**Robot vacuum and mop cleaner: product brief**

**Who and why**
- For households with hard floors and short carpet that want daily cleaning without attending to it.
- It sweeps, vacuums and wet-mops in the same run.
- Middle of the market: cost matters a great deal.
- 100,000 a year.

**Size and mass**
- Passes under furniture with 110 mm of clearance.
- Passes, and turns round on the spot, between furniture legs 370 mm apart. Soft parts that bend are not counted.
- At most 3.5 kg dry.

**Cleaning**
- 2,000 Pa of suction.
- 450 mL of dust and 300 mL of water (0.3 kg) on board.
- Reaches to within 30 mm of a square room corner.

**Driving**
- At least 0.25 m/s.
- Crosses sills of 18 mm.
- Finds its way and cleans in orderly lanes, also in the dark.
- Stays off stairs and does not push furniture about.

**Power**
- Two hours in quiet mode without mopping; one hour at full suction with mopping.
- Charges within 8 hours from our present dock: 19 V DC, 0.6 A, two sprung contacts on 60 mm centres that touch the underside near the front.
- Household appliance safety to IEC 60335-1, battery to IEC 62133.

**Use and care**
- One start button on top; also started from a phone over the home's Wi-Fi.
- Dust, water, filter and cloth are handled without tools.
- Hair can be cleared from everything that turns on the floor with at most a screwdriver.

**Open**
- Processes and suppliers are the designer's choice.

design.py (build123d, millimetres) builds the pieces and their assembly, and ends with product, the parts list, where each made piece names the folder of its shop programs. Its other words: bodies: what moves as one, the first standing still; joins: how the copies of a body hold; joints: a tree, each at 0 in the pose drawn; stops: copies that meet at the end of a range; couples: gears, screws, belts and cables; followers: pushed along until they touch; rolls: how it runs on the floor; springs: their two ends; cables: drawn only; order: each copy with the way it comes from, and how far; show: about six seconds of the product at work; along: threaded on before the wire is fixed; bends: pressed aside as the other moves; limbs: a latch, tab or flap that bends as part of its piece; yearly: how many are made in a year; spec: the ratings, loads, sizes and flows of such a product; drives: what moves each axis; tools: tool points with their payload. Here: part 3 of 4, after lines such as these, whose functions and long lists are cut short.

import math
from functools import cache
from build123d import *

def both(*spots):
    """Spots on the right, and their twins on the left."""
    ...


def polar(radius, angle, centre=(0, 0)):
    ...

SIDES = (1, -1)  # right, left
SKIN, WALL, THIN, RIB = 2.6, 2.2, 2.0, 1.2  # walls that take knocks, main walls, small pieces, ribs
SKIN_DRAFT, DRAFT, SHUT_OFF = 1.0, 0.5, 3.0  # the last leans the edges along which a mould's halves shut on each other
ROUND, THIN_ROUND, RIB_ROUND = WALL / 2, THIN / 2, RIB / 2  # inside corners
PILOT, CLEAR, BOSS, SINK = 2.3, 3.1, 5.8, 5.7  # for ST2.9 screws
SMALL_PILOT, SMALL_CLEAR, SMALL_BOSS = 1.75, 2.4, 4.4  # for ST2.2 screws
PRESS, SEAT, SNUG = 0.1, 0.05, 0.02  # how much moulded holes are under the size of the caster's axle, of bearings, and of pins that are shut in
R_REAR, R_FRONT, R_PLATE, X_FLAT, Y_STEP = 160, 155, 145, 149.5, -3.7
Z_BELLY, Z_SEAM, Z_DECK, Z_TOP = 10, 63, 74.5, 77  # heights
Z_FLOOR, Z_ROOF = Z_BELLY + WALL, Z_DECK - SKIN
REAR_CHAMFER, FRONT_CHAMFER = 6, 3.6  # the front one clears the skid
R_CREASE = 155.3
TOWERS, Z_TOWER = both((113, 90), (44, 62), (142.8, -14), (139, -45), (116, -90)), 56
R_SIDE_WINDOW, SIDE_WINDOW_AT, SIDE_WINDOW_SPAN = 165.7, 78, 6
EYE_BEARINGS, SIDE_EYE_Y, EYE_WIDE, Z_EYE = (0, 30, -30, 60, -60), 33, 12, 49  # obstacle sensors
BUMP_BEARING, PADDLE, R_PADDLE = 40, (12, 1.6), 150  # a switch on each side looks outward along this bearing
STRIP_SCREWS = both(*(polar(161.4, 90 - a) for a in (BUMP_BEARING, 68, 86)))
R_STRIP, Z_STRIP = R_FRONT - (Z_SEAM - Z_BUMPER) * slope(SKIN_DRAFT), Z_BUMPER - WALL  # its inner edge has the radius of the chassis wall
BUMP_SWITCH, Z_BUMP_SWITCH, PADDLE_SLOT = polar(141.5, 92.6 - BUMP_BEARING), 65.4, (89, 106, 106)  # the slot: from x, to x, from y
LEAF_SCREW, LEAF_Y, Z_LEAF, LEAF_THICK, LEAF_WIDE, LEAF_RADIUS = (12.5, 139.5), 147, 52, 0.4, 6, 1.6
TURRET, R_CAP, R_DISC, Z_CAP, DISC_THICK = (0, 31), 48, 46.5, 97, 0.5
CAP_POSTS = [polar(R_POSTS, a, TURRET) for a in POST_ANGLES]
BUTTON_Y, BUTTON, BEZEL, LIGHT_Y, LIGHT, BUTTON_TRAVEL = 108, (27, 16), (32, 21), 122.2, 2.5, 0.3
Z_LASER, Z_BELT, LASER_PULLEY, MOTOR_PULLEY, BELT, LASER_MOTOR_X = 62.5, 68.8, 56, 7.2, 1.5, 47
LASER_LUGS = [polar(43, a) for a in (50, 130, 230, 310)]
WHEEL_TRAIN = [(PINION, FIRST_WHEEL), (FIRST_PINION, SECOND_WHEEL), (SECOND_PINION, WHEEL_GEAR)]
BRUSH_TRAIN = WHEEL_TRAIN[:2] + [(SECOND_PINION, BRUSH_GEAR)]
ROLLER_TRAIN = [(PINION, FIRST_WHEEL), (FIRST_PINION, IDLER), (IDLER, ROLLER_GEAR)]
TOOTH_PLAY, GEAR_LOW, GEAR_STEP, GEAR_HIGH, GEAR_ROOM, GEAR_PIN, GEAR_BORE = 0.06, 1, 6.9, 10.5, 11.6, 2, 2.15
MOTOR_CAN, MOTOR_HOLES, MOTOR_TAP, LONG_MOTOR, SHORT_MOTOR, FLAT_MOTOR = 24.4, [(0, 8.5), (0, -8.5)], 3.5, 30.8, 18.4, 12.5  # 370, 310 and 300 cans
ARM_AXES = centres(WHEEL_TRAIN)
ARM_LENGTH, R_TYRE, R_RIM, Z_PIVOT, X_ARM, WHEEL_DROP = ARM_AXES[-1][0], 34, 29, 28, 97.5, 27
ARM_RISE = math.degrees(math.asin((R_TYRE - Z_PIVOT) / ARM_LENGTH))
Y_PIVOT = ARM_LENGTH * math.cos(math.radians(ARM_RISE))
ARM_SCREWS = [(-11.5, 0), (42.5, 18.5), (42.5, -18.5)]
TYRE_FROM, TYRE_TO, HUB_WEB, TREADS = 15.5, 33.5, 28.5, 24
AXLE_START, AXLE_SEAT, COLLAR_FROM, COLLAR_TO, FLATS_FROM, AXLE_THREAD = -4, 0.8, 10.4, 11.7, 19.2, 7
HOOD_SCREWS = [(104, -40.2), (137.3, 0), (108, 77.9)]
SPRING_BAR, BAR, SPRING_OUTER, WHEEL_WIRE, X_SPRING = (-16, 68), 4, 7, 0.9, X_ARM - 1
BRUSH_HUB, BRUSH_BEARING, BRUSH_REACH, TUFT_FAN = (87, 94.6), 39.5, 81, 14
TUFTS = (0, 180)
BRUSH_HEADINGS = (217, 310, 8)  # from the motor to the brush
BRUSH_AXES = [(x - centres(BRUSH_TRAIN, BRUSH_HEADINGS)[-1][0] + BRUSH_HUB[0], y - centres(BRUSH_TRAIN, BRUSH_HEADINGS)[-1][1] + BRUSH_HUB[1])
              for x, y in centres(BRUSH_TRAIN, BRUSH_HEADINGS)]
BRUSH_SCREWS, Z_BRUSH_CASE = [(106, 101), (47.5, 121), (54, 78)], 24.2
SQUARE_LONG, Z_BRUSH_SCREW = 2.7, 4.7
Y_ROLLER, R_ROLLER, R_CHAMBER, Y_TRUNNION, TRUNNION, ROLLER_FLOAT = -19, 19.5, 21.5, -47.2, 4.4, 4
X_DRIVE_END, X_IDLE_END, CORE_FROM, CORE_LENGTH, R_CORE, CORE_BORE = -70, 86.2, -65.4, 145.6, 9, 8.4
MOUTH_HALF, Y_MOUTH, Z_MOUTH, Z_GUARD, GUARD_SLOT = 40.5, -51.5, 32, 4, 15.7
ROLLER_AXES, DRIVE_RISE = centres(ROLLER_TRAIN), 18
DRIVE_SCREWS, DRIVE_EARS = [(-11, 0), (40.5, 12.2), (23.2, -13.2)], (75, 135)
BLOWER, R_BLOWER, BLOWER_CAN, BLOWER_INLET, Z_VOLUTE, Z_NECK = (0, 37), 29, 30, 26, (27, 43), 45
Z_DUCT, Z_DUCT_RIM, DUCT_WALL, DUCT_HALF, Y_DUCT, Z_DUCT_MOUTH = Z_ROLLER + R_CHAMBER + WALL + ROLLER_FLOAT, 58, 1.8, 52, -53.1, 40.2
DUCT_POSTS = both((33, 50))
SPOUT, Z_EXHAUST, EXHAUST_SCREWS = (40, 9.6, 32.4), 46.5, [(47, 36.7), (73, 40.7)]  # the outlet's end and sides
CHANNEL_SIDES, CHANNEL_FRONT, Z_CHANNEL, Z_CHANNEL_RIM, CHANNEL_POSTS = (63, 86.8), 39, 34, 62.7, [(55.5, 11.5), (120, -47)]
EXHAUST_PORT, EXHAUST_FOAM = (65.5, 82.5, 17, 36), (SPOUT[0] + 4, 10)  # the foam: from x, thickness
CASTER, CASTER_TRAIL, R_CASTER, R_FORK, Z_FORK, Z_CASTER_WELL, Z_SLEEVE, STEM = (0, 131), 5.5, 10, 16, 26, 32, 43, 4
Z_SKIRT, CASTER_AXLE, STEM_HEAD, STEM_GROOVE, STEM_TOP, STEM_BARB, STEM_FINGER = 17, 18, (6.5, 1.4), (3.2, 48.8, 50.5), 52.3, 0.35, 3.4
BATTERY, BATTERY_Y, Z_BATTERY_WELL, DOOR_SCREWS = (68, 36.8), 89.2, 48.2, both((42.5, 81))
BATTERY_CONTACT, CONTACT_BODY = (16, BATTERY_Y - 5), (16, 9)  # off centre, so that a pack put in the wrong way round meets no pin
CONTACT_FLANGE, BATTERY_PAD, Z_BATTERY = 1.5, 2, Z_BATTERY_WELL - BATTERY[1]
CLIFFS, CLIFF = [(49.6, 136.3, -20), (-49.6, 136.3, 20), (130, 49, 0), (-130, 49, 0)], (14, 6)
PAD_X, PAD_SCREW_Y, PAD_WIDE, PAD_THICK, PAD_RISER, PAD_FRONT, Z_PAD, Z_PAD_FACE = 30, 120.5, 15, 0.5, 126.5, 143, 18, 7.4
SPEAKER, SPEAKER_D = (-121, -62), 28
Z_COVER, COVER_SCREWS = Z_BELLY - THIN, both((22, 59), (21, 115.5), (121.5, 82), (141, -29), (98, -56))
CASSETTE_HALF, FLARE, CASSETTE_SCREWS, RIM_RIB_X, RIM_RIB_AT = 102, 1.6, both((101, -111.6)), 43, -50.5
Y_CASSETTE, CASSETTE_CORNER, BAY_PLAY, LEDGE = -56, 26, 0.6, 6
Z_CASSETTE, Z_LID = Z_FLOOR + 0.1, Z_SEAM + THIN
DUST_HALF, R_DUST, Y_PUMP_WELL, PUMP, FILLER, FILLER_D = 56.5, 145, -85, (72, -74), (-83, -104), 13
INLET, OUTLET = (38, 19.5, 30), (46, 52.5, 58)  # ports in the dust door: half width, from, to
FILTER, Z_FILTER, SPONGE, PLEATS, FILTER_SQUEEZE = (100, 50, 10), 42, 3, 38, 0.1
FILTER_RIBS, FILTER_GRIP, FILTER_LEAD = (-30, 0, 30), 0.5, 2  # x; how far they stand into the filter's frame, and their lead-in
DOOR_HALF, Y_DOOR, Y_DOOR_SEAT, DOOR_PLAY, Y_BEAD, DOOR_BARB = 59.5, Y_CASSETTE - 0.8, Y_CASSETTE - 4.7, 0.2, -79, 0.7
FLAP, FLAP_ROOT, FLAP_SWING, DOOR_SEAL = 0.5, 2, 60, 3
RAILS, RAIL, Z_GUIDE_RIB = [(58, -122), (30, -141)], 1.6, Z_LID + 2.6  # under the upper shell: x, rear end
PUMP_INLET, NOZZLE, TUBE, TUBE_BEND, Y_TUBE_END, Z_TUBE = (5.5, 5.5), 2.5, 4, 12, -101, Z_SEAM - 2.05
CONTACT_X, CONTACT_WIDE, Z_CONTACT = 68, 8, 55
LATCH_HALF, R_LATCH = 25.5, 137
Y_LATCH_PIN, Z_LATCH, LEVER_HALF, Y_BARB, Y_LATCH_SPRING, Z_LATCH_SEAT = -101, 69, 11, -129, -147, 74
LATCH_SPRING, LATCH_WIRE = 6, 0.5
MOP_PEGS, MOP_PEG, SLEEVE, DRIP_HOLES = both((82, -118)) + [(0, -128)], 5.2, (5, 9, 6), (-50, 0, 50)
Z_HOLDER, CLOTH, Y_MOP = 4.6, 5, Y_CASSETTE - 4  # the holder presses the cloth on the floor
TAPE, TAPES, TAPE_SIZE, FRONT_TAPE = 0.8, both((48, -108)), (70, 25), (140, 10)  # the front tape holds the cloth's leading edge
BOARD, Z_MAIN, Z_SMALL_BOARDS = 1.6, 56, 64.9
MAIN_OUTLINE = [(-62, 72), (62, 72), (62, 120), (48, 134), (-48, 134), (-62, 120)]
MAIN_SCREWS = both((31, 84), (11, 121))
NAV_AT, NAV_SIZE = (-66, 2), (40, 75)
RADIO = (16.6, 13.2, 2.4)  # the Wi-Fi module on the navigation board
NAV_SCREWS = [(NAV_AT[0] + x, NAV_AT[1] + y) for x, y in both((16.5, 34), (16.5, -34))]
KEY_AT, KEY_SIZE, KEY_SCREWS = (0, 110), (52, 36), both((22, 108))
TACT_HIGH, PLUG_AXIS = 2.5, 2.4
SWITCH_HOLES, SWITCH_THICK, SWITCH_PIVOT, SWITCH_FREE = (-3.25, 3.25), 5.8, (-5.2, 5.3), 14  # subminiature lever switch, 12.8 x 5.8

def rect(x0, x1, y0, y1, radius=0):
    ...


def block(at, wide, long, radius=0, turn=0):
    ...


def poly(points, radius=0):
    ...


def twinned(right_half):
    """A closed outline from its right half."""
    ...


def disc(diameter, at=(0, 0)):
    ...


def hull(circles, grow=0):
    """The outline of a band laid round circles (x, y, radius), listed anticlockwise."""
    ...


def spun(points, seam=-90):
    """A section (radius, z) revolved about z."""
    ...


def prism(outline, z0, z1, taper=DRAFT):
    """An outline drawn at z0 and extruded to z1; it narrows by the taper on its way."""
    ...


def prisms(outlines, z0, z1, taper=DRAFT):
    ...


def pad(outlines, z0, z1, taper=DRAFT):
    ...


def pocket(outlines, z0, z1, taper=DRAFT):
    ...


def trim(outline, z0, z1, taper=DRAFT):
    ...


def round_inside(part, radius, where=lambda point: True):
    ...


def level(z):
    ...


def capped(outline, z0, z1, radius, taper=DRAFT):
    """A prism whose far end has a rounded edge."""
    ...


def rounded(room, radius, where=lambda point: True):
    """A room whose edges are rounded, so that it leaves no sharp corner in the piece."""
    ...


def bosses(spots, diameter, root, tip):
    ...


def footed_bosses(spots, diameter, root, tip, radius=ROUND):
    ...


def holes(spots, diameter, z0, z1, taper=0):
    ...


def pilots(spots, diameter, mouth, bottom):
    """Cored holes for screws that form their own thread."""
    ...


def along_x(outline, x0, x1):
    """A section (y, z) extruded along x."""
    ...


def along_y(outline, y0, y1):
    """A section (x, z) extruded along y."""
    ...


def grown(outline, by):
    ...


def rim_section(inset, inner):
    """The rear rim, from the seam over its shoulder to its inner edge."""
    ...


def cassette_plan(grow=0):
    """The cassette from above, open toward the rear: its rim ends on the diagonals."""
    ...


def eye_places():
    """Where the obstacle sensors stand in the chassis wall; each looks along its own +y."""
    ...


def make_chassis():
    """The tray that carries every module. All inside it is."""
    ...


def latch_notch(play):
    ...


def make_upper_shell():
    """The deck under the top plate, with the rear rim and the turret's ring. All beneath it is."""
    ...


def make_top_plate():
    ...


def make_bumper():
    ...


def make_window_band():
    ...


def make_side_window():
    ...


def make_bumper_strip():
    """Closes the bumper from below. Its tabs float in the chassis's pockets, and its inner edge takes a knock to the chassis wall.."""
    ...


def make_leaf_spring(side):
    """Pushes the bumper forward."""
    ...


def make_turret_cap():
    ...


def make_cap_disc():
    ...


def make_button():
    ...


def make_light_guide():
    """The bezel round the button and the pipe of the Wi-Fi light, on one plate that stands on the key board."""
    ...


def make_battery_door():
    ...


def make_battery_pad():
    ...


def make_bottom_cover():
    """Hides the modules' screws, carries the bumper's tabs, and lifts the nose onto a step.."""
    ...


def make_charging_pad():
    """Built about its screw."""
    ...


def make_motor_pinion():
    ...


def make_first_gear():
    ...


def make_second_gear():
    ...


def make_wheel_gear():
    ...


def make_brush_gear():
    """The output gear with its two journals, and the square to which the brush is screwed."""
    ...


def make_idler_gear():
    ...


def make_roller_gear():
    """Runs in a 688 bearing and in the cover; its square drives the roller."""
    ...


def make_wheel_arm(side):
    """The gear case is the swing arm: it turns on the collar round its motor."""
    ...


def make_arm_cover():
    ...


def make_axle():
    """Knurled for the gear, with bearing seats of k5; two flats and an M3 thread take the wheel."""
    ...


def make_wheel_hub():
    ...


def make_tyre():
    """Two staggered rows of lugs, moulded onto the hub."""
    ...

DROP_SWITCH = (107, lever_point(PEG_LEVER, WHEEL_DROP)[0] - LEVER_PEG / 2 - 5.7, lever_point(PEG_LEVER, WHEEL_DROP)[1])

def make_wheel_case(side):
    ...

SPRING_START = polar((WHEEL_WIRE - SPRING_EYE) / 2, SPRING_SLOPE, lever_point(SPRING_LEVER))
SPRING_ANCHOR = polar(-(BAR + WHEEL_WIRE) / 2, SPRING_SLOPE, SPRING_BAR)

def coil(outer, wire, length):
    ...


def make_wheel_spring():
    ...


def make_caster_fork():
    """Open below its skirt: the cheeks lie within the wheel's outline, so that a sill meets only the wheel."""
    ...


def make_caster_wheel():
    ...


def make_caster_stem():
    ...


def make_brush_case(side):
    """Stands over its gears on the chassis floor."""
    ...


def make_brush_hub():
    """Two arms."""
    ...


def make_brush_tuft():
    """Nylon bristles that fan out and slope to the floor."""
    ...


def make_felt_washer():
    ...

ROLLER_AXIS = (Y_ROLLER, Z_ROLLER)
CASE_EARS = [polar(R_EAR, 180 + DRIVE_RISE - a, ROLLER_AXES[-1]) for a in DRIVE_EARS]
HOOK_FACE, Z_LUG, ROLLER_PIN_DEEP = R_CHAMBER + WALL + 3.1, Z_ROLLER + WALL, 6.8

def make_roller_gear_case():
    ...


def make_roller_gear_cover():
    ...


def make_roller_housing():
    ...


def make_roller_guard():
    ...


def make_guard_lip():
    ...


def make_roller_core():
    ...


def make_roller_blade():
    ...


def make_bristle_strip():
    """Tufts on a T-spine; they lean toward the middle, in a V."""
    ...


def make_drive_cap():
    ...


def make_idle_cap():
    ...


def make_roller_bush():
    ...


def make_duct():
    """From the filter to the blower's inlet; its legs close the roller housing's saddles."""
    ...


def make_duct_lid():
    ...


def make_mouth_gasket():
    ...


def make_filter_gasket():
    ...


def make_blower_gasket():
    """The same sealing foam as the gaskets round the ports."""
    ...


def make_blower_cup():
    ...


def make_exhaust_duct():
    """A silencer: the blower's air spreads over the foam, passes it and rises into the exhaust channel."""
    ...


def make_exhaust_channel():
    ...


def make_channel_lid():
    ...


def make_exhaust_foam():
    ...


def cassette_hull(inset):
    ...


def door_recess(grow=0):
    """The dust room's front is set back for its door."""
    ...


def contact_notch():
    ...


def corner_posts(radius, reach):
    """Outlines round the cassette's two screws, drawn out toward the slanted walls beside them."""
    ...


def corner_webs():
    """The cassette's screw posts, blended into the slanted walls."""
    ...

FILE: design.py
@cache
def make_cassette():
    """Dust room of 450 mL with its filter in the middle, open at the front."""
    floor, rib = Z_CASSETTE + WALL, 2.3
    with BuildPart() as part:
        add(cassette_hull(0))
        add(cassette_hull(WALL), mode=Mode.SUBTRACT)
        dust = rect(-DUST_HALF, DUST_HALF, -170, Y_CASSETTE + 10) & disc(2 * R_DUST)
        walls = [prism(grown(dust, rib), floor - 1, Z_SEAM), door_recess(WALL), prism(rect(DUST_HALF + 1, 110, Y_PUMP_WELL - rib, Y_PUMP_WELL), floor - 1, Z_SEAM)]
        add([wall & cassette_hull(1) for wall in walls])
        pocket(dust, floor, Z_SEAM, -DRAFT)
        round_inside(part, ROUND)
        # Beads on which the door's arms snap
        crest = DUST_HALF - DOOR_BARB - 0.15
        pad([poly([(s * x, Y_BEAD + y) for x, y in ((crest, 0.45), (crest, -0.45), (crest + 1.5, -1.95), (crest + 1.5, 1.95))][::s]) for s in SIDES], floor, Z_FILTER + 9)
        # Saddle in which the pump's tube is sealed
        x, z = PUMP[0] + PUMP_INLET[0], Z_TUBE
        pad(block((x, Y_PUMP_WELL - rib / 2), TUBE + 4, rib + 2), floor, Z_SEAM)
        add(along_y(hull([(x, z, TUBE / 2 + 0.05), (x, z + 5, TUBE / 2 + 0.1)]), Y_PUMP_WELL - 4, Y_PUMP_WELL + 2), mode=Mode.SUBTRACT)
        # Screw posts, sockets for the mop holder, and the pump's outlet
        add([post & cassette_hull(1) for post in prisms(corner_webs(), floor - 1, Z_SEAM)])
        pocket(corner_posts(1.9, 1.8), Z_CASSETTE, Z_SEAM - 10.5)
        pilots(CASSETTE_SCREWS, SMALL_PILOT, Z_SEAM, Z_SEAM - 9)
        footed_bosses(MOP_PEGS, SLEEVE[1] + 4, floor, Z_CASSETTE + SLEEVE[2] + THIN)
        add([capped(disc(SLEEVE[1] - 0.3, at), Z_CASSETTE, Z_CASSETTE + SLEEVE[2], RIB_ROUND) for at in MOP_PEGS], mode=Mode.SUBTRACT)
        footed_bosses([PUMP], 8, floor, floor + 3, RIB_ROUND)
        holes([PUMP], 4.1, Z_CASSETTE, floor + 3)
        add([door_recess(), contact_notch()], mode=Mode.SUBTRACT)
    return part.part


def cassette_rim(inset):
    """The lid's raised rim, on both sides of the latch."""
    inner = R_PLATE + 0.6
    with BuildPart() as part:
        add(spun([(inner + inset - 0.15, Z_SEAM), *rim_section(inset, inner)], 90))
        trim(cassette_plan(-inset), Z_SEAM, Z_TOP + 1)
        pocket(rect(-LATCH_HALF - 0.5 - inset, LATCH_HALF + 0.5 + inset, -170, -100), Z_SEAM, Z_TOP + 1, -DRAFT)
    return part.part


def latch_pin_hole(diameter, side):
    return along_x(disc(diameter, (Y_LATCH_PIN, Z_LATCH)), 0, side * 20)


@cache
def make_cassette_lid():
    with BuildPart() as part:
        pad((cassette_plan() & disc(2 * R_REAR - 0.1)) - rect(-DOOR_HALF - 0.4, DOOR_HALF + 0.4, Y_DOOR_SEAT, 0), Z_SEAM, Z_LID, 0)
        add(cassette_rim(0))
        round_inside(part, THIN_ROUND, lambda point: level(Z_LID)(point) and math.hypot(point.X, point.Y) < R_PLATE + 1)
        add(rounded(cassette_rim(THIN), THIN_ROUND, lambda point: point.Z > Z_SEAM + 1), mode=Mode.SUBTRACT)
        ribs = [rect(s * RIM_RIB_X, s * (RIM_RIB_X + 1.4), -170, -120) for s in SIDES] + [block(polar(R_CREASE, a), 30, 1.4, turn=a) for a in (RIM_RIB_AT, 180 - RIM_RIB_AT)]
        add([rib & cassette_rim(1) for rib in prisms(ribs, Z_TOP, Z_SEAM)])
        # Screw wells
        add([well & cassette_rim(1) for well in prisms(corner_posts(4.2, 6), Z_TOP, Z_SEAM)])
        holes(CASSETTE_SCREWS, 5, Z_LID, Z_TOP, -DRAFT)
        holes(CASSETTE_SCREWS, SMALL_CLEAR, Z_SEAM, Z_LID)
        # Ribs with flared noses, which run outside the shell's inner rails
        x, end = RAILS[1][0] + RAIL / 2 + 0.25, RAILS[1][1] + 2
        guide = [(x + 4, Y_DOOR_SEAT - 1), (x, Y_DOOR_SEAT - 13), (x, end), (x + 1.4, end), (x + 1.4, Y_DOOR_SEAT - 13.2), (x + 5.4, Y_DOOR_SEAT - 1.2)]
        pad([poly([(s * x, y) for x, y in guide][::s]) for s in SIDES], Z_LID, Z_GUIDE_RIB)
        # The filler, the latch's lugs and spring peg, and tongues for welding
        holes([FILLER], FILLER_D, Z_SEAM, Z_LID)
        pad([rect(s * (LEVER_HALF + 0.3), s * (LEVER_HALF + 3), Y_LATCH_PIN - 4, Y_LATCH_PIN + 4) for s in SIDES], Z_LID, Z_LATCH + 2.4)
        add([latch_pin_hole(GEAR_PIN + 0.15, s) for s in SIDES], mode=Mode.SUBTRACT)
        bosses([(0, Y_LATCH_SPRING)], 4.2, Z_LID, Z_LID + 2)
        tongues = [rect(s * (CASSETTE_HALF - WALL - 1.35), s * (CASSETTE_HALF - WALL - 0.15), -100, -89) for s in SIDES]
        pad(block((CONTACT_X, Y_CASSETTE - 6.3), 8, 1.9), Z_SEAM, Z_CONTACT + 1)
        pad(tongues + [rect(-73, -64, Y_CASSETTE - WALL - 1.35, Y_CASSETTE - WALL - 0.15)], Z_SEAM, Z_SEAM - 1.5, 0)
    return part.part


Y_FILTER = Y_DOOR - WALL - FILTER[1] / 2 + FILTER_SQUEEZE
Z_DOOR, Z_SPIGOT = (Z_CASSETTE + DOOR_PLAY, Z_LID), (Z_CASSETTE + WALL + DOOR_PLAY, Z_SEAM - DOOR_PLAY)


def filter_plan(grow=0):
    return block((0, Y_FILTER), FILTER[0] + 2 * grow, FILTER[1] + 2 * grow, 3 + grow)


def door_ports():
    return [along_y(rect(-half, half, low, high, 1), Y_DOOR - WALL - 0.2, 0) for half, low, high in (INLET, OUTLET)]


def plenum_plan(wall=0):
    """The room over the filter; it reaches to the door."""
    return filter_plan(wall - THIN) + rect(THIN - wall - FILTER[0] / 2, FILTER[0] / 2 + wall - THIN, Y_FILTER, Y_DOOR - WALL + wall)

def make_dust_door():
    """The whole front of the dust room. It is pulled out by its tab to tip the dirt out, and brings the filter with it.."""
    back, side, seat = Y_DOOR - WALL, DUST_HALF, Z_FILTER + FILTER[2]
    arm = [(side, back + 1), (side - 1.5, back + 1), (side - 1.5, Y_BEAD + 3), (side - 2.1, Y_BEAD + 1.5), (side - 2.1, Y_BEAD - 4.1), (side - 1, Y_BEAD - 4.1), (side, Y_BEAD - 1.7),
           (side, Y_BEAD - 1.05), (side - DOOR_BARB, Y_BEAD - 0.35), (side - DOOR_BARB, Y_BEAD + 0.35), (side, Y_BEAD + 1.05)]
    with BuildPart() as part:
        # Plate, the blades that centre it, and their snap arms, each drawn both ways from the parting
        for plate, blade, arm_edge in zip(Z_DOOR, Z_SPIGOT, (Z_FILTER - 7, Z_FILTER + 7)):
            pad(rect(-DOOR_HALF, DOOR_HALF, back, Y_DOOR), Z_FILTER, plate)
            pad([rect(s * (side - 1.8), s * side, Y_BEAD + 13, back + 1) for s in SIDES], Z_FILTER, blade)
            pad([poly([(s * x, y) for x, y in arm][::s]) for s in SIDES], Z_FILTER, arm_edge)
        pad(rect(-10, 10, back, Y_DOOR), Z_FILTER, Z_ROOF - 3.5)
        # The box: the air rises through the filter, pulls it onto its ledge, and leaves by the outlet
        behind = rect(-DOOR_HALF, DOOR_HALF, -170, back + 1)
        pad(filter_plan(THIN) & behind, Z_FILTER, seat + THIN)
        pad(plenum_plan(THIN) & behind, seat + THIN, Z_SPIGOT[1])
        pocket(filter_plan(-FILTER_SQUEEZE / 2), Z_FILTER, seat)
        add(capped(plenum_plan(), seat, Z_SPIGOT[1] - THIN, THIN_ROUND), mode=Mode.SUBTRACT)
        round_inside(part, THIN_ROUND, lambda point: abs(point.Y - back) < 0.5 and FILTER[0] / 2 < abs(point.X) < side - 1 and point.Z < Z_FILTER)
        add(door_ports(), mode=Mode.SUBTRACT)
        # Ribs press the filter's soft frame against the door, and hold it up when the fan stops
        rear = Y_FILTER - FILTER[1] / 2
        ramp = poly([(rear - 1, Z_FILTER), (rear, Z_FILTER), (rear + FILTER_GRIP, Z_FILTER + FILTER_LEAD), (rear + FILTER_GRIP + 0.1, seat), (rear - 1, seat)])
        add([along_x(ramp, -side, side) & rib for rib in prisms([block((x, rear), RIB, 4) for x in FILTER_RIBS], seat, Z_FILTER)])
    return part.part


def make_door_seal():
    """The same sealing foam as the gaskets, squeezed by about two fifths between the door and the cassette's face.."""
    with BuildPart() as part:
        pad(rect(-DOOR_HALF, DOOR_HALF, *Z_DOOR, 1) - rect(-DUST_HALF, DUST_HALF, *Z_SPIGOT, 0.5), 0, DOOR_SEAL, 0)
    return part.part


def make_inlet_flap():
    """Hangs over the inlet: the air bends it open, and it keeps the dirt in when the fan stops.."""
    half, low, high = INLET
    with BuildPart() as part:
        pad(rect(-half - 1.5, half + 1.5, low - 1.5, high + FLAP_ROOT + 5, 1), 0, FLAP, 0)
    return part.part


def make_fill_plug():
    """Its pinhole lets air into the tank as the pump empties it.."""
    r = FILLER_D / 2
    with BuildPart() as part:
        add(spun([(0, 2), (r + 2.5, 2), (r + 2.5, 0), (r + 0.3, 0), (r + 0.3, -3), (r - 0.6, -4.5), (r - 2, -4.5), (r - 2.1, 0), (0, 0)]))
        holes([(0, 0)], 0.8, 0, 2)
    return part.part


def latch_pad(inset):
    """The part of the latch that a finger presses; it follows the rim."""
    i = inset
    if inset:
        top = [(157.8, 70.2), (156.9, 72.6, "arc"), (154.6, 74), (R_LATCH + 0.1 + i, Z_TOP + 0.2 - i)]
    else:
        top = [(159.85, 70.5), (158.7, 73.8, "arc"), (155.8, 75.9), (R_CREASE - 0.5, 76.7), (153.6, 76.7), (152.8, 76.2), (R_PLATE + 0.8, 76.7), (R_PLATE, Z_TOP + 0.2), (R_LATCH + 0.6, Z_TOP + 0.2), (R_LATCH + 0.1, Z_TOP - 0.3)]
    with BuildPart() as part:
        add(spun([(R_LATCH + i, Z_LATCH), (R_REAR - 0.1 - i, Z_LATCH), *top], 90))
        if inset:
            trim(rect(i - LATCH_HALF, LATCH_HALF - i, -170, -120), Z_LATCH, Z_TOP + 1)
        else:
            trim(latch_notch(0), Z_LATCH, Z_TOP + 1)
    return part.part


def make_latch():
    plate = Z_LATCH + THIN
    with BuildPart() as part:
        add(latch_pad(0))
        # Lever with its barb, barrel and heel
        pad(rect(-LEVER_HALF, LEVER_HALF, -R_LATCH - 1, Y_LATCH_PIN + 9), Z_LATCH, plate, 0)
        add(along_x(disc(4.8, (Y_LATCH_PIN, Z_LATCH)), -LEVER_HALF, LEVER_HALF))
        add(along_x(poly([(Y_BARB, plate), (Y_BARB, Z_ROOF + 1.3), (Y_BARB + 1, Z_ROOF + 1.3), (Y_BARB + 6.5, plate)]), -8, 8))
        pad(rect(-8, 8, Y_LATCH_PIN + 7, Y_LATCH_PIN + 8.8), Z_LATCH, Z_LID)
        add([rounded(latch_pad(THIN), THIN_ROUND, lambda point: point.Z > Z_LATCH + 1), *(latch_pin_hole(GEAR_PIN - SNUG, s) for s in SIDES)], mode=Mode.SUBTRACT)
        pad(disc(7, (0, Y_LATCH_SPRING)), Z_LATCH_SEAT + 1.6, Z_LATCH_SEAT, 0)
        bosses([(0, Y_LATCH_SPRING)], 4.2, Z_LATCH_SEAT, Z_LATCH_SEAT - 1.5)
    return part.part


def make_latch_spring():
    return coil(LATCH_SPRING, LATCH_WIRE, Z_LATCH_SEAT - Z_LID)


def mop_plan(grow=0):
    half = CASSETTE_HALF - LEDGE - 1
    with BuildSketch() as sketch:
        add(poly(twinned([(half - 21, Y_MOP), (half, Y_MOP - 23), (half, -170)])))
        add(disc(2 * (R_REAR - REAR_CHAMFER + 1)), mode=Mode.INTERSECT)
        offset(amount=grow - 6)
        offset(amount=6)
    return sketch.sketch


def make_mop_holder():
    """Its channel leads the pump's water to three holes over the cloth.."""
    floor = Z_HOLDER + THIN
    with BuildPart() as part:
        pad(mop_plan(), Z_CASSETTE, Z_HOLDER, SKIN_DRAFT)
        pad(rect(-14, 14, 1 - R_REAR, -150, 3), Z_CASSETTE, Z_CASSETTE - THIN)  # pull tab
        add(capped(mop_plan(-THIN), Z_CASSETTE, floor, THIN_ROUND, SKIN_DRAFT), mode=Mode.SUBTRACT)
        channel = hull([(DRIP_HOLES[0], PUMP[1], 3.4), (*PUMP, 3.4)])
        pad([grown(channel, 1.4), rect(-93.5, 93.5, -100.7, -99.3), *(rect(x - 0.7, x + 0.7, -100, -math.sqrt(154 ** 2 - x * x)) for x in (-55, -20, 20, 55))], floor, Z_CASSETTE)
        pocket(channel, floor, Z_CASSETTE, -DRAFT)
        round_inside(part, RIB_ROUND, lambda point: point.Z < Z_CASSETTE - THIN - 0.1)
        holes([(x, PUMP[1]) for x in DRIP_HOLES], 2, Z_HOLDER, floor)
        footed_bosses(MOP_PEGS, MOP_PEG, floor, Z_CASSETTE + 4, RIB_ROUND)
        pad([disc(MOP_PEG, at) for at in MOP_PEGS], Z_CASSETTE + 4, Z_CASSETTE + 5.5, 15)
        holes(MOP_PEGS, MOP_PEG - 3, Z_CASSETTE + 5.5, floor, DRAFT)
    return part.part


def make_cloth():
    with BuildPart() as part:
        pad(mop_plan(), 0, CLOTH, 0)
    return part.part


def make_sponge():
    """Keeps coarse dirt off the filter, and leaves its tab free.."""
    with BuildPart() as part:
        pad(block((0, 0.8), FILTER[0] - 1, FILTER[1] - 2.4, 3), 0, SPONGE, 0)
    return part.part


# ---------------------------------------------------------------- boards, bare

def board(outline, screws):
    with BuildPart() as part:
        pad(outline, 0, BOARD, 0)
        holes(screws, SMALL_CLEAR, 0, BOARD)
    return part.part


def make_main_board():
    return board(poly(MAIN_OUTLINE), MAIN_SCREWS)


def make_navigation_board():
    return board(block(NAV_AT, *NAV_SIZE), NAV_SCREWS)


def make_key_board():
    return board(block(KEY_AT, *KEY_SIZE), KEY_SCREWS)


# ---------------------------------------------------------------- bought parts, all

@cache
def pan_screw(diameter, length, head, high, point):
    r = diameter / 2
    with BuildPart() as part:
        add(spun([(0, -length), (r * (0.2 if point > 1 else 0.77), -length), (r, point - length), (r, 0), (head / 2, 0), (head / 2, high / 2), (head / 3, high), (0, high)]))
        pocket([block((0, 0), head / 2, head / 8), block((0, 0), head / 8, head / 2)], high, high / 2, 0)
    return part.part


def make_screw():
    return pan_screw(2.9, 9.5, 5.5, 2.4, 2.3)


def make_small_screw(length):
    return pan_screw(2.2, length, 4.2, 1.8, 1.8)


def make_machine_screw(length):
    return pan_screw(3, length, 5.6, 2.4, 0.4)


def make_sunk_screw():
    with BuildPart() as part:
        add(spun([(0, -9.5), (0.3, -9.5), (1.45, -7.2), (1.45, -1.4), (2.75, -0.1), (2.75, 0), (0, 0)]))
        pocket([block((0, 0), 2.8, 0.7), block((0, 0), 0.7, 2.8)], 0, -1.2, 0)
    return part.part


def make_pin(diameter, length):
    r = diameter / 2
    with BuildPart() as part:
        add(spun([(0, 0), (r - 0.2, 0), (r, 0.2), (r, length - 0.2), (r - 0.2, length), (0, length)]))
    return part.part


def make_ring(bore, outside, width):
    """One ring of a ball bearing."""
    with BuildPart() as part:
        pad(disc(outside) - disc(bore), 0, width, 0)
        chamfer(part.edges().filter_by(GeomType.CIRCLE), 0.25)
    return part.part


def make_motor(length, encoder=False):
    """The can of a brushed motor; its face lies on the gear case's floor, with two M3 holes 17 apart."""
    r, face, tail = MOTOR_CAN / 2, -THIN, -THIN - length
    with BuildPart() as part:
        add(spun([(1.05, face + 1.5), (3.2, face + 1.5), (3.2, face), (r - 0.6, face), (r, face - 0.6), (r, tail), (3.2, tail), (3.2, tail - 1.2), (1.05, tail - 1.2),
                  (1.05, tail + 2), (r - 3.5, tail + 2), (r - 3.5, face - 3.5), (1.05, face - 3.5)]))
        holes(MOTOR_HOLES, 3, face - MOTOR_TAP, face)
        pad([block((s * 9, 0), 0.5, 2) for s in SIDES], tail, tail - 3, 0)
        if encoder:
            pad(disc(MOTOR_CAN - 2) - disc(4), tail - 1.4, tail - 2.4, 0)
            pad([block(polar(8.8, a), 2, 4, turn=a) for a in (45, 135)] + [block((0, -8.8), 10, 3)], tail - 2.4, tail - 5.4, 0)
    return part.part


def make_rotor(length, encoder=False, pulley=False):
    face, tail = -THIN, -THIN - length
    with BuildPart() as part:
        pad(disc(2), tail - (5.5 if encoder else 1), 5, 0)
        pad(disc(MOTOR_CAN - 7.8), tail + 2.3, face - 3.8, 0)
        if encoder:
            pad(disc(14), tail - 3, tail - 5.5, 0)
        if pulley:
            z, r = Z_BELT - Z_LASER - THIN, MOTOR_PULLEY / 2
            add(spun([(0, z - 1.6), (r + 1.2, z - 1.6), (r + 1.2, z - 1), (r, z - 0.6), (r, z + 0.6), (r + 1.2, z + 1), (r + 1.2, z + 1.6), (0, z + 1.6)]))
    return part.part


def make_blower():
    """A brushless blower: motor can, volute, inlet neck and a tangential outlet."""
    low, high = Z_VOLUTE
    x, y0, y1 = SPOUT[0], SPOUT[1] - BLOWER[1], SPOUT[2] - BLOWER[1]
    with BuildPart() as part:
        pad(disc(BLOWER_CAN), Z_FLOOR + THIN, low, 0)
        pad([disc(2 * R_BLOWER), rect(0, x, y0, y1)], low, high, 0)
        pad(disc(BLOWER_INLET + 8), high, Z_NECK, 0)
        pocket([disc(2 * R_BLOWER - 3), rect(0, x, y0 + 1.5, y1 - 1.5)], low + 1.5, high - 1.5, 0)
        holes([(0, 0)], BLOWER_INLET - 2, high - 2, Z_NECK)
        holes([(0, 0)], 3.1, Z_FLOOR + 4, low + 2)
        holes([(0, 0)], 21, Z_FLOOR + 6, low - 2)
    return part.part


def make_impeller():
    low, high = Z_VOLUTE
    with BuildPart() as part:
        pad(disc(3), Z_FLOOR + 4, low + 6, 0)
        pad(disc(20), Z_FLOOR + 6.4, low - 2.4, 0)
        pad(disc(48), low + 2.5, low + 3.7, 0)
        pad([block(polar(15.5, a), 17, 1, turn=a + 35) for a in range(0, 360, 40)], low + 3.7, high - 3.5, 0)
        pad(disc(48) - disc(BLOWER_INLET - 2), high - 3.5, high - 2.5, 0)
    return part.part


def make_laser_base():
    motor = (LASER_MOTOR_X, 0)
    with BuildPart() as part:
        pad([hull([(0, 0, 36), (*motor, 14)]), *(hull([(0, 0, 8), (*at, 4.5)]) for at in LASER_LUGS)], Z_LASER, Z_LASER + THIN, 0)
        pad(disc(25) - disc(17), Z_LASER, Z_DECK, 0)
        pad(disc(29) - disc(17), Z_LASER, Z_BELT - 2, 0)
        pad(block((-28, 0), 5, 12), Z_LASER, Z_LASER - 2, 0)
        holes(LASER_LUGS, CLEAR, Z_LASER, Z_DECK)
        holes([motor], 10, Z_LASER, Z_DECK)
        holes([(LASER_MOTOR_X + x, y) for x, y in MOTOR_HOLES], 3.2, Z_LASER, Z_DECK)
    return part.part


def make_laser_head():
    """The drum with its emitter and camera, over the belt pulley."""
    r, z = LASER_PULLEY / 2, Z_BELT
    with BuildPart() as part:
        add(spun([(12.55, z - 2), (r + 1.2, z - 2), (r + 1.2, z - 1), (r, z - 0.6), (r, z + 0.6), (r + 1.2, z + 1), (r + 1.2, Z_DECK + 1), (33, Z_DECK + 1), (33, 91.5), (31.5, 93), (0, 93), (0, Z_DECK + 1), (12.55, Z_DECK + 1)]))
        add([along_y(disc(d, (x, 85.5)), 25, 40) for x, d in ((-12, 7), (11, 10))], mode=Mode.SUBTRACT)
    return part.part


def make_laser_belt():
    with BuildPart() as part:
        path = hull([(0, 0, (LASER_PULLEY + BELT) / 2), (LASER_MOTOR_X, 0, (MOTOR_PULLEY + BELT) / 2)]).wire()
        sweep(Plane(path @ 0, z_dir=path % 0) * disc(BELT), path)
    return part.part


def make_battery():
    """Four 18650 cells, two by two, in a sleeve with three contact pads on top."""
    with BuildPart() as part:
        add(along_x(block((0, BATTERY[1] / 2), BATTERY[1], BATTERY[1], 9.2), -BATTERY[0] / 2, BATTERY[0] / 2))
    return part.part


def make_battery_contact():
    """Three spring pins, pressed in by 1.4 of their 2 of travel by the pack's pads; z = 0 is the pack's top."""
    with BuildPart() as part:
        pad(grown(block((0, 0), *CONTACT_BODY), CONTACT_FLANGE), 0.6, WALL, 0)
        pad(block((0, 0), *CONTACT_BODY), WALL, WALL + 4.2, 0)
        pad([disc(2.5, (x, 0)) for x in (-5, 0, 5)], 0, 0.6, 0)
    return part.part


def make_lever_switch():
    half = SWITCH_THICK / 2
    with BuildPart() as part:
        pad([rect(-6.4, 6.4, -1.9, 4.6), rect(-6.4, SWITCH_PIVOT[0] - 0.2, 4.6, 6)], -half, half, 0)
        pad([rect(x - 0.4, x + 0.4, -4.6, -1.9) for x in (-5, 0, 5)], -0.4, 0.4, 0)
        holes([(x, 0) for x in SWITCH_HOLES], 2.3, -half, half)
    return part.part


def make_switch_lever():
    with BuildPart() as part:
        pad(Pos(*SWITCH_PIVOT) * Rot(0, 0, SWITCH_FREE) * rect(-0.15, 12, -0.15, 0.15), -2, 2, 0)
    return part.part


def make_tact_switch():
    with BuildPart() as part:
        pad(block((0, 0), 5.2, 5.2), 0, 1.5, 0)
        holes([(0, 0)], 2.1, 1.1 - BUTTON_TRAVEL, 1.5)
    return part.part


def make_tact_plunger():
    with BuildPart() as part:
        pad(disc(2), 1.1, TACT_HIGH, 0)
    return part.part


def wall_clip(wide, high, deep, wall, front):
    """A body that slides down into a notch, with a flange on each side of the wall."""
    with BuildPart() as part:
        pad([rect(-wide / 2, wide / 2, -wall, 0.2), rect(-wide / 2 - 1.5, wide / 2 + 1.5, -wall - deep, -wall)], 0, high, 0)
        if front:
            pad(rect(-wide / 2 - 1.5, wide / 2 + 1.5, 0.2, 0.2 + front), 0, high, 0)
    return part.part


def make_obstacle_sensor():
    with BuildPart() as part:
        add(wall_clip(EYE_WIDE, Z_SEAM - Z_EYE - 0.2, 5, SKIN + 0.6, 1))
        add([along_y(disc(3.6, (s * 3, 7)), 0.2, 2) for s in SIDES], mode=Mode.SUBTRACT)
    return part.part


def make_cliff_sensor():
    with BuildPart() as part:
        pad(block((0, 0), *CLIFF), 0, 11, 0)
        pad(block((0, 0), CLIFF[0] - 2.4, CLIFF[1] - 2), 0, -1.8, 0)
    return part.part


def make_contact_block(pins):
    """One half of a two-pole spring connector; its face is y = 0. The cassette presses the pins in by 1.2 of their 2 of travel."""
    with BuildPart() as part:
        pad([rect(-CONTACT_WIDE / 2, CONTACT_WIDE / 2, -2.3, 0), rect(-CONTACT_WIDE / 2 - 1.5, CONTACT_WIDE / 2 + 1.5, -5.3, -2.3)], 0, Z_SEAM - Z_CONTACT, 0)
        if pins:
            add([along_y(disc(1.5, (s * 2, 4)), 0, BAY_PLAY) for s in SIDES])
    return part.part


Z_PUMP = Z_CASSETTE + WALL + 3
Z_NOZZLE = Z_PUMP + 14


def make_pump():
    """A diaphragm pump: its outlet points down through the floor, its inlet up."""
    with BuildPart() as part:
        pad(block((0, 1), 16, 14, 3), Z_PUMP, Z_NOZZLE, 0)
        pad(disc(12, (-1.8, 0.2)), Z_NOZZLE, Z_NOZZLE + 18, 0)
        pad(disc(4), Z_PUMP, Z_CASSETTE - 2, 0)
        pad(disc(NOZZLE, PUMP_INLET), Z_NOZZLE, Z_NOZZLE + 5, 0)
        holes([(0, 0)], 2, Z_CASSETTE - 2, Z_PUMP + 8)
        holes([PUMP_INLET], 1.5, Z_PUMP + 6, Z_NOZZLE + 5)
    return part.part


def make_suction_tube():
    """From the pump's inlet over the wall of its well, and down to the tank's floor."""
    start = PUMP[1] + PUMP_INLET[1]
    with BuildPart() as part:
        with BuildLine(Plane.YZ) as path:
            FilletPolyline((start, Z_NOZZLE), (start, Z_TUBE), (Y_TUBE_END, Z_TUBE), (Y_TUBE_END, Z_CASSETTE + WALL + 1), radius=TUBE_BEND)
        sweep(Pos(0, start, Z_NOZZLE) * (disc(TUBE) - disc(2)), path.line)
    return part.part


def make_mop_sleeve():
    with BuildPart() as part:
        pad(disc(SLEEVE[1]) - disc(SLEEVE[0]), 0, SLEEVE[2], 0)
    return part.part


def make_filter():
    """250 cm2 of pleated paper in a soft frame, with a tab to pull it out."""
    wide, long, deep = FILTER
    step = (wide - 3) / PLEATS / 2
    zigzag = [(1.5 - wide / 2 + k * step, 0.8 + (deep - 3) * (k % 2)) for k in range(2 * PLEATS + 1)]
    with BuildPart() as part:
        pad(block((0, 0), wide, long, 3) - block((0, 0), wide - 4, long - 3), 0, deep, 0)
        pad(rect(-8, 8, -long / 2, 1.5 - long / 2), 0, -10, 0)
        add(along_y(poly(zigzag + [(x, z + 1.4) for x, z in reversed(zigzag)]), 1.5 - long / 2, long / 2 - 1.5))
    return part.part


def make_radio_module():
    """A Wi-Fi module; its antenna lies at the board's edge, on -x."""
    with BuildPart() as part:
        pad(block((0, 0), *RADIO[:2]), 0, RADIO[2], 0)
    return part.part


def make_speaker():
    r = SPEAKER_D / 2
    with BuildPart() as part:
        add(spun([(r - 1.5, 0), (r, 0), (r, 3), (7.5, 4), (7.5, 7), (0, 7), (0, 2.4), (5, 2.4), (r - 1.5, 0.8)]))
    return part.part


def make_hook_tape(size):
    with BuildPart() as part:
        pad(block((0, 0), *size, 3), 0, TAPE, 0)
    return part.part


# ---------------------------------------------------------------- where things stand

FLIP = Rot(180, 0, 0)
ARM_WAY = (0, -math.cos(math.radians(ARM_RISE)), math.sin(math.radians(ARM_RISE)))
ARMS = [Plane((s * X_ARM, Y_PIVOT, Z_PIVOT), x_dir=ARM_WAY, z_dir=(s, 0, 0)).location for s in SIDES]
WHEEL_MOTORS = [arm * Rot(0, 0, 90 - s * 90) for s, arm in zip(SIDES, ARMS)]  # both with their plugs upward
AXLES = [arm * Pos(ARM_LENGTH, 0) for arm in ARMS]
BRUSH_CASE = Pos(0, 0, Z_BRUSH_CASE) * FLIP
BRUSH_TRAINS = [[(s * x, -y) for x, y in BRUSH_AXES] for s in SIDES]
BRUSH_MOTORS = [BRUSH_CASE * Pos(*axes[0]) * Rot(0, 0, -s * BRUSH_HEADINGS[0]) for s, axes in zip(SIDES, BRUSH_TRAINS)]
BRUSHES = [Pos(s * BRUSH_HUB[0], BRUSH_HUB[1]) * Rot(0, 0, -s * BRUSH_BEARING) for s in SIDES]
DRIVE = Plane((X_DRIVE_END - THIN, *polar(ROLLER_AXES[-1][0], DRIVE_RISE, ROLLER_AXIS)), x_dir=(0, *polar(-1, DRIVE_RISE)), z_dir=(-1, 0, 0)).location
DRIVE_OUT = DRIVE * Pos(*ROLLER_AXES[-1])
ROLLER = DRIVE_OUT * Pos(0, 0, X_DRIVE_END - THIN - CORE_FROM) * FLIP
LASER_MOTOR = Pos(TURRET[0] + LASER_MOTOR_X, TURRET[1], Z_LASER + THIN)
DROP_SWITCHES = [Pos(s * DROP_SWITCH[0], *DROP_SWITCH[1:]) * Rot(0, 90 + s * 90, 0) for s in SIDES]
BUMP_SWITCHES = [Pos(s * BUMP_SWITCH[0], BUMP_SWITCH[1], Z_BUMP_SWITCH) * Rot(0, 0, -s * BUMP_BEARING) * Rot(0, 90 - s * 90, 0) for s in SIDES]
UPRIGHT = Plane.XZ.location  # a flat piece stood up across the robot, its thickness toward the rear
FLAP_PLACE = Pos(0, Y_DOOR - WALL, Z_FILTER) * Rot(DRAFT, 0, 0) * Pos(0, 0, -Z_FILTER) * UPRIGHT  # on the drafted door
ACROSS = Rot(0, 90, 0)
Z_TACT = Z_SMALL_BOARDS + BOARD


def meshed(frame, train, axes, angle=0):
    """Places for the gears of a train, from the motor's pinion on, turned so that their teeth mesh."""
    angles = [angle]
    for (driver, driven), near, far in reversed(list(zip(train, axes, axes[1:]))):
        way = math.degrees(math.atan2(near[1] - far[1], near[0] - far[0]))
        angles.insert(0, way + 180 - (angles[0] - way) * driven[1] / driver[1] + 180 / driver[1])
    return [frame * Pos(*at) * Rot(0, 0, turn % 360) for at, turn in zip(axes, angles)]


WHEEL_GEARS = [meshed(arm, WHEEL_TRAIN, ARM_AXES) for arm in ARMS]
BRUSH_GEARS = [meshed(BRUSH_CASE, BRUSH_TRAIN, axes, s * BRUSH_BEARING) for s, axes in zip(SIDES, BRUSH_TRAINS)]
ROLLER_GEARS = meshed(DRIVE, ROLLER_TRAIN, ROLLER_AXES)
TRAINS = WHEEL_GEARS + BRUSH_GEARS + [ROLLER_GEARS]


def put(piece, places):
    return [piece.moved(place) for place in places]


def down(spots, z):
    """Screws that are driven down, with their heads on z."""
    return [Pos(x, y, z) for x, y in spots]


def up(spots, z):
    return [Pos(x, y, z) * FLIP for x, y in spots]


def spring_place(side):
    start, end = Vector(side * X_SPRING, *SPRING_START), Vector(side * X_SPRING, *SPRING_ANCHOR)
    return Plane(start, z_dir=end - start).location


if __name__ == "__main__":
    short_screw, long_screw = make_small_screw(6.5), make_small_screw(9.5)
    assembly = Compound(children=[
        make_chassis(),  # Chassis-1
        make_upper_shell(),  # Upper shell-1
        make_top_plate(),  # Top plate-1
        *put(make_screw(), up(TOWERS, Z_TOWER - WALL)),  # Shell screw
        make_bumper(),  # Bumper-1
        make_window_band(),  # Window band-1
        *put(make_side_window(), [Rot(0, 0, -s * SIDE_WINDOW_AT) for s in SIDES]),  # Side window
        make_bumper_strip(),  # Bumper strip-1
        *put(long_screw, up(STRIP_SCREWS, Z_STRIP)),  # Strip screw
        make_leaf_spring(1),  # Right bumper spring-1
        make_leaf_spring(-1),  # Left bumper spring-1
        *put(short_screw, down(both(LEAF_SCREW), Z_LEAF + LEAF_THICK)),  # Spring screw
        *put(make_lever_switch(), DROP_SWITCHES + BUMP_SWITCHES),  # Lever switch
        *put(make_switch_lever(), DROP_SWITCHES + BUMP_SWITCHES),  # Switch lever
        *put(make_small_screw(11), [Pos((place * Pos(x, 0)).position) * Pos(0, 0, -SWITCH_THICK / 2) * FLIP for place in DROP_SWITCHES + BUMP_SWITCHES for x in SWITCH_HOLES]),  # Switch screw
        Pos(*TURRET) * make_turret_cap(),  # Turret cap-1
        Pos(*TURRET, Z_CAP - DISC_THICK) * make_cap_disc(),  # Cap disc-1
        *put(make_screw(), up(CAP_POSTS, Z_ROOF)),  # Cap screw
        Pos(*TURRET) * make_laser_base(),  # Laser scanner base-1
        Pos(*TURRET) * make_laser_head(),  # Laser scanner head-1
        LASER_MOTOR * make_motor(FLAT_MOTOR),  # Laser motor-1
        LASER_MOTOR * make_rotor(FLAT_MOTOR, pulley=True),  # Laser motor rotor-1
        Pos(*TURRET, Z_BELT) * make_laser_belt(),  # Laser belt-1
        *put(make_screw(), [Pos(*TURRET) * place for place in up(LASER_LUGS, Z_LASER)]),  # Laser screw
        Pos(0, BUTTON_Y) * make_button(),  # Button-1
        Pos(0, BUTTON_Y) * make_light_guide(),  # Light guide-1
        Pos(0, BUTTON_Y, Z_TACT) * make_tact_switch(),  # Start switch-1
        Pos(0, BUTTON_Y, Z_TACT) * make_tact_plunger(),  # Start switch plunger-1
        Pos(0, 0, Z_MAIN) * make_main_board(),  # Main board-1
        Pos(0, 0, Z_SMALL_BOARDS) * make_navigation_board(),  # Navigation board-1
        Pos(NAV_AT[0] - (NAV_SIZE[0] - RADIO[0]) / 2, NAV_AT[1], Z_SMALL_BOARDS + BOARD) * make_radio_module(),  # Radio module-1
        Pos(0, 0, Z_SMALL_BOARDS) * make_key_board(),  # Key board-1
        *put(short_screw, down(MAIN_SCREWS, Z_MAIN + BOARD) + up(NAV_SCREWS + KEY_SCREWS, Z_SMALL_BOARDS)),  # Board screw
        ARMS[0] * make_wheel_arm(1),  # Right wheel arm-1
        ARMS[1] * make_wheel_arm(-1),  # Left wheel arm-1
        *put(make_arm_cover(), ARMS),  # Arm cover
        *put(make_motor(LONG_MOTOR, encoder=True), WHEEL_MOTORS),  # Wheel motor
        *put(make_rotor(LONG_MOTOR, encoder=True), WHEEL_MOTORS),  # Wheel motor rotor
        *put(make_machine_screw(5), [motor * Pos(*at) for motor in (*ARMS, *BRUSH_MOTORS, DRIVE, LASER_MOTOR) for at in MOTOR_HOLES]),  # Motor screw
        *put(make_motor_pinion(), [train[0] for train in TRAINS]),  # Motor pinion
        *put(make_first_gear(), [train[1] for train in TRAINS]),  # First gear
        *put(make_second_gear(), [train[2] for train in TRAINS[:4]]),  # Second gear
        *put(make_pin(GEAR_PIN, 14), [gear * Pos(0, 0, -1) for train in TRAINS for gear in train[1:3]]),  # Gear pin
        *put(make_wheel_gear(), AXLES),  # Wheel gear
        *put(make_axle(), AXLES),  # Axle
        *put(make_ring(5, 6.9, 5), [axle * Pos(0, 0, AXLE_SEAT - 5) for axle in AXLES]),  # Arm bearing inner ring
        *put(make_ring(7.3, 11, 5), [axle * Pos(0, 0, AXLE_SEAT - 5) for axle in AXLES]),  # Arm bearing outer ring
        *put(make_ring(6, 8.2, 5), [axle * Pos(0, 0, COLLAR_TO) for axle in AXLES]),  # Cover bearing inner ring
        *put(make_ring(8.6, 13, 5), [axle * Pos(0, 0, COLLAR_TO) for axle in AXLES]),  # Cover bearing outer ring
        *put(short_screw, [case * Pos(*at, GEAR_ROOM + THIN) for case, spots in zip((*ARMS, DRIVE), (ARM_SCREWS, ARM_SCREWS, DRIVE_SCREWS)) for at in spots]),  # Cover screw
        *put(make_wheel_hub(), AXLES),  # Wheel hub
        *put(make_tyre(), AXLES),  # Tyre
        *put(make_machine_screw(8), [axle * Pos(0, 0, HUB_WEB + WALL) for axle in AXLES]),  # Wheel screw
        make_wheel_case(1),  # Right wheel case-1
        make_wheel_case(-1),  # Left wheel case-1
        *put(make_wheel_spring(), [spring_place(s) for s in SIDES]),  # Wheel spring
        *put(make_sunk_screw(), up(both(*HOOD_SCREWS, *BRUSH_SCREWS) + EXHAUST_SCREWS, Z_BELLY) + up(DOOR_SCREWS + COVER_SCREWS, Z_COVER)),  # Floor screw
        make_bottom_cover(),  # Bottom cover-1
        Pos(*CASTER) * make_caster_fork(),  # Caster fork-1
        Pos(*CASTER) * make_caster_stem(),  # Caster stem-1
        Pos(0, CASTER[1] - CASTER_TRAIL, R_CASTER) * ACROSS * make_caster_wheel(),  # Caster wheel-1
        Pos(-CASTER_AXLE / 2, CASTER[1] - CASTER_TRAIL, R_CASTER) * ACROSS * make_pin(3, CASTER_AXLE),  # Caster axle-1
        BRUSH_CASE * make_brush_case(1),  # Right brush gear case-1
        BRUSH_CASE * make_brush_case(-1),  # Left brush gear case-1
        *put(make_motor(SHORT_MOTOR), BRUSH_MOTORS),  # Brush motor
        *put(make_rotor(SHORT_MOTOR), BRUSH_MOTORS),  # Brush motor rotor
        *put(make_brush_gear(), [train[3] for train in BRUSH_GEARS]),  # Brush gear
        *put(make_felt_washer(), down(both(BRUSH_HUB), Z_BELLY - 1)),  # Felt washer
        *put(make_brush_hub(), BRUSHES),  # Brush hub
        *put(short_screw, up(both(BRUSH_HUB), Z_BRUSH_SCREW)),  # Brush screw
        *put(make_brush_tuft(), [brush * Rot(0, 0, a) for brush in BRUSHES for a in TUFTS]),  # Bristle tuft
        make_roller_housing(),  # Roller housing-1
        make_roller_guard(),  # Roller guard-1
        Pos(X_DRIVE_END + 3, Y_ROLLER - GUARD_SLOT, Z_GUARD) * make_guard_lip(),  # Guard lip-1
        Pos(0, Y_MOUTH) * UPRIGHT * make_mouth_gasket(),  # Mouth gasket-1
        DRIVE * make_roller_gear_case(),  # Roller gear case-1
        DRIVE * make_roller_gear_cover(),  # Roller gear cover-1
        *put(long_screw, [DRIVE * Pos(*at) for at in CASE_EARS]),  # Drive screw
        DRIVE * make_motor(LONG_MOTOR),  # Roller motor-1
        DRIVE * make_rotor(LONG_MOTOR),  # Roller motor rotor-1
        ROLLER_GEARS[2] * make_idler_gear(),  # Idler gear-1
        DRIVE_OUT * make_roller_gear(),  # Roller gear-1
        DRIVE_OUT * Pos(0, 0, -0.5) * make_ring(8, 10.6, 5),  # Roller bearing inner ring-1
        DRIVE_OUT * Pos(0, 0, -0.5) * make_ring(11, 16, 5),  # Roller bearing outer ring-1
        ROLLER * make_roller_core(),  # Roller core-1

        *put(make_roller_blade(), [ROLLER * Rot(0, 0, a) for a in (0, 180)]),  # Roller blade
        *put(make_bristle_strip(), [ROLLER * Rot(0, 0, a) for a in (90, 270)]),  # Bristle strip
        ROLLER * make_drive_cap(),  # Roller drive cap-1
        ROLLER * Pos(0, 0, CORE_LENGTH) * FLIP * make_idle_cap(),  # Roller idle cap-1
        ROLLER * Pos(0, 0, CORE_LENGTH - ROLLER_PIN_DEEP) * make_pin(3, 12),  # Roller pin-1
        ROLLER * Pos(0, 0, CORE_LENGTH + THIN + 0.3) * make_roller_bush(),  # Roller bush-1
        Pos(*BLOWER, Z_FLOOR) * make_blower_cup(),  # Blower cup-1
        Pos(*BLOWER) * make_blower(),  # Blower-1
        Pos(*BLOWER) * make_impeller(),  # Blower impeller-1
        Pos(*BLOWER, Z_NECK) * make_blower_gasket(),  # Blower gasket-1
        make_exhaust_duct(),  # Exhaust duct-1
        Pos(EXHAUST_FOAM[0], 0) * Plane.YZ.location * make_exhaust_foam(),  # Exhaust filter foam-1
        make_exhaust_channel(),  # Exhaust channel-1
        make_channel_lid(),  # Channel lid-1
        make_duct(),  # Duct-1
        make_duct_lid(),  # Duct lid-1
        Pos(0, Y_DUCT) * UPRIGHT * make_filter_gasket(),  # Filter gasket-1
        *put(make_screw(), down(DUCT_POSTS, Z_DUCT_RIM + DUCT_WALL) + down(CHANNEL_POSTS, Z_CHANNEL_RIM + THIN)),  # Duct screw
        Pos(0, BATTERY_Y, Z_BATTERY) * make_battery(),  # Battery-1
        Pos(*BATTERY_CONTACT, Z_BATTERY_WELL) * make_battery_contact(),  # Battery contact-1
        Pos(0, BATTERY_Y, Z_BELLY) * make_battery_pad(),  # Battery pad-1
        make_battery_door(),  # Battery door-1
        *put(make_charging_pad(), down(both((PAD_X, PAD_SCREW_Y)), 0)),  # Charging pad
        *put(short_screw, down(both((PAD_X, PAD_SCREW_Y)), Z_PAD + PAD_THICK)),  # Pad screw
        *put(make_cliff_sensor(), [Pos(x, y, Z_FLOOR) * Rot(0, 0, turn) for x, y, turn in CLIFFS]),  # Cliff sensor
        *put(make_obstacle_sensor(), [place * Pos(0, 0, Z_EYE) for place in eye_places()]),  # Obstacle sensor
        Pos(*SPEAKER, Z_FLOOR) * make_speaker(),  # Speaker-1
        Pos(CONTACT_X, Y_CASSETTE + BAY_PLAY, Z_CONTACT) * Rot(0, 0, 180) * make_contact_block(True),  # Bay contact-1
        make_cassette(),  # Cassette-1
        make_cassette_lid(),  # Cassette lid-1
        *put(long_screw, down(CASSETTE_SCREWS, Z_LID)),  # Cassette screw
        make_dust_door(),  # Dust door-1
        Pos(0, Y_DOOR - WALL + 0.5) * UPRIGHT * make_door_seal(),  # Door seal-1
        FLAP_PLACE * make_inlet_flap(),  # Inlet flap-1
        Pos(*FILLER, Z_LID) * make_fill_plug(),  # Fill plug-1
        make_latch(),  # Latch-1
        Pos(-14, Y_LATCH_PIN, Z_LATCH) * ACROSS * make_pin(GEAR_PIN, 28),  # Latch pin-1
        Pos(0, Y_LATCH_SPRING, Z_LID) * make_latch_spring(),  # Latch spring-1
        Pos(0, Y_FILTER, Z_FILTER) * make_filter(),  # Filter-1
        Pos(0, Y_FILTER, Z_FILTER - SPONGE) * make_sponge(),  # Filter sponge-1
        Pos(*PUMP) * make_pump(),  # Water pump-1
        Pos(PUMP[0] + PUMP_INLET[0], 0) * make_suction_tube(),  # Suction tube-1
        Pos(CONTACT_X, Y_CASSETTE, Z_CONTACT) * make_contact_block(False),  # Cassette contact-1
        make_mop_holder(),  # Mop holder-1
        *put(make_mop_sleeve(), down(MOP_PEGS, Z_CASSETTE)),  # Mop sleeve
        *put(make_hook_tape(TAPE_SIZE), down(TAPES, Z_HOLDER - TAPE)),  # Hook tape
        Pos(0, Y_MOP - 0.5 - FRONT_TAPE[1] / 2, Z_HOLDER - TAPE) * make_hook_tape(FRONT_TAPE),  # Front hook tape-1
        make_cloth(),  # Mop cloth-1
    ])


# ---------------------------------------------------------------- the product

X, Y, Z = (1, 0, 0), (0, 1, 0), (0, 0, 1)
BELOW, BEHIND, LEFT = (0, 0, -1), (0, -1, 0), (-1, 0, 0)
BLACK, GREY, GLOSS, SMOKE = "#26262a plastic", "#3a3a3d plastic", "#141416 plastic", "#414c56 plastic"


def n(name, *numbers):
    return [f"{name}-{k}" for k in numbers]


def at(place, *point):
    """A point of a placed piece."""
    return [round(v, 3) for v in (place * Pos(*point or (0, 0, 0))).position]


def made(name, material, finish, **more):
    return {name: {"folder": name.lower().replace(" ", "_"), "material": material, "finish": finish, **more}}


def bought(name, what, finish=None, **more):
    return {name: {"bought": what, **({"finish": finish} if finish else {}), **more}}


def motor(name, what, grams):
    taps = [{"male": False, "d": 3, "pitch": 0.5, "from": [*hole, -THIN], "to": [*hole, -THIN - MOTOR_TAP]} for hole in MOTOR_HOLES]
    return bought(name, what, "zinc steel", material="steel", grams=round(0.7 * grams), threads=taps) | bought(f"{name} rotor", what, "copper", material="steel", grams=round(0.3 * grams))


def locked_screw(name, length):
    thread = {"male": True, "d": 3, "pitch": 0.5, "from": [0, 0, 0], "to": [0, 0, -length]}
    return bought(name, f"pan head screw ISO 7045 M3x{length} with nylon locking patch", "zinc steel", material="steel", grams=round(0.4 + 0.055 * length, 1), threads=[thread])


def bearing(name, size):
    return bought(f"{name} inner ring", f"BEARING {size}") | bought(f"{name} outer ring", f"BEARING {size}")


SCANNER = "laser distance scanner LDS 360 degrees, 785 nm, 5 V 1 W, with ball bearing, optical encoder and inductive slip ring"
FAN = "brushless blower motor with fan 14.4 V 20 W, 22000 rpm, 2000 Pa, with driver and Hall encoder"
LEVER_SWITCH, TACT_SWITCH = "subminiature lever microswitch 30 V 1 A", "tactile switch 5.2 x 5.2 x 2.5, 24 V 50 mA"
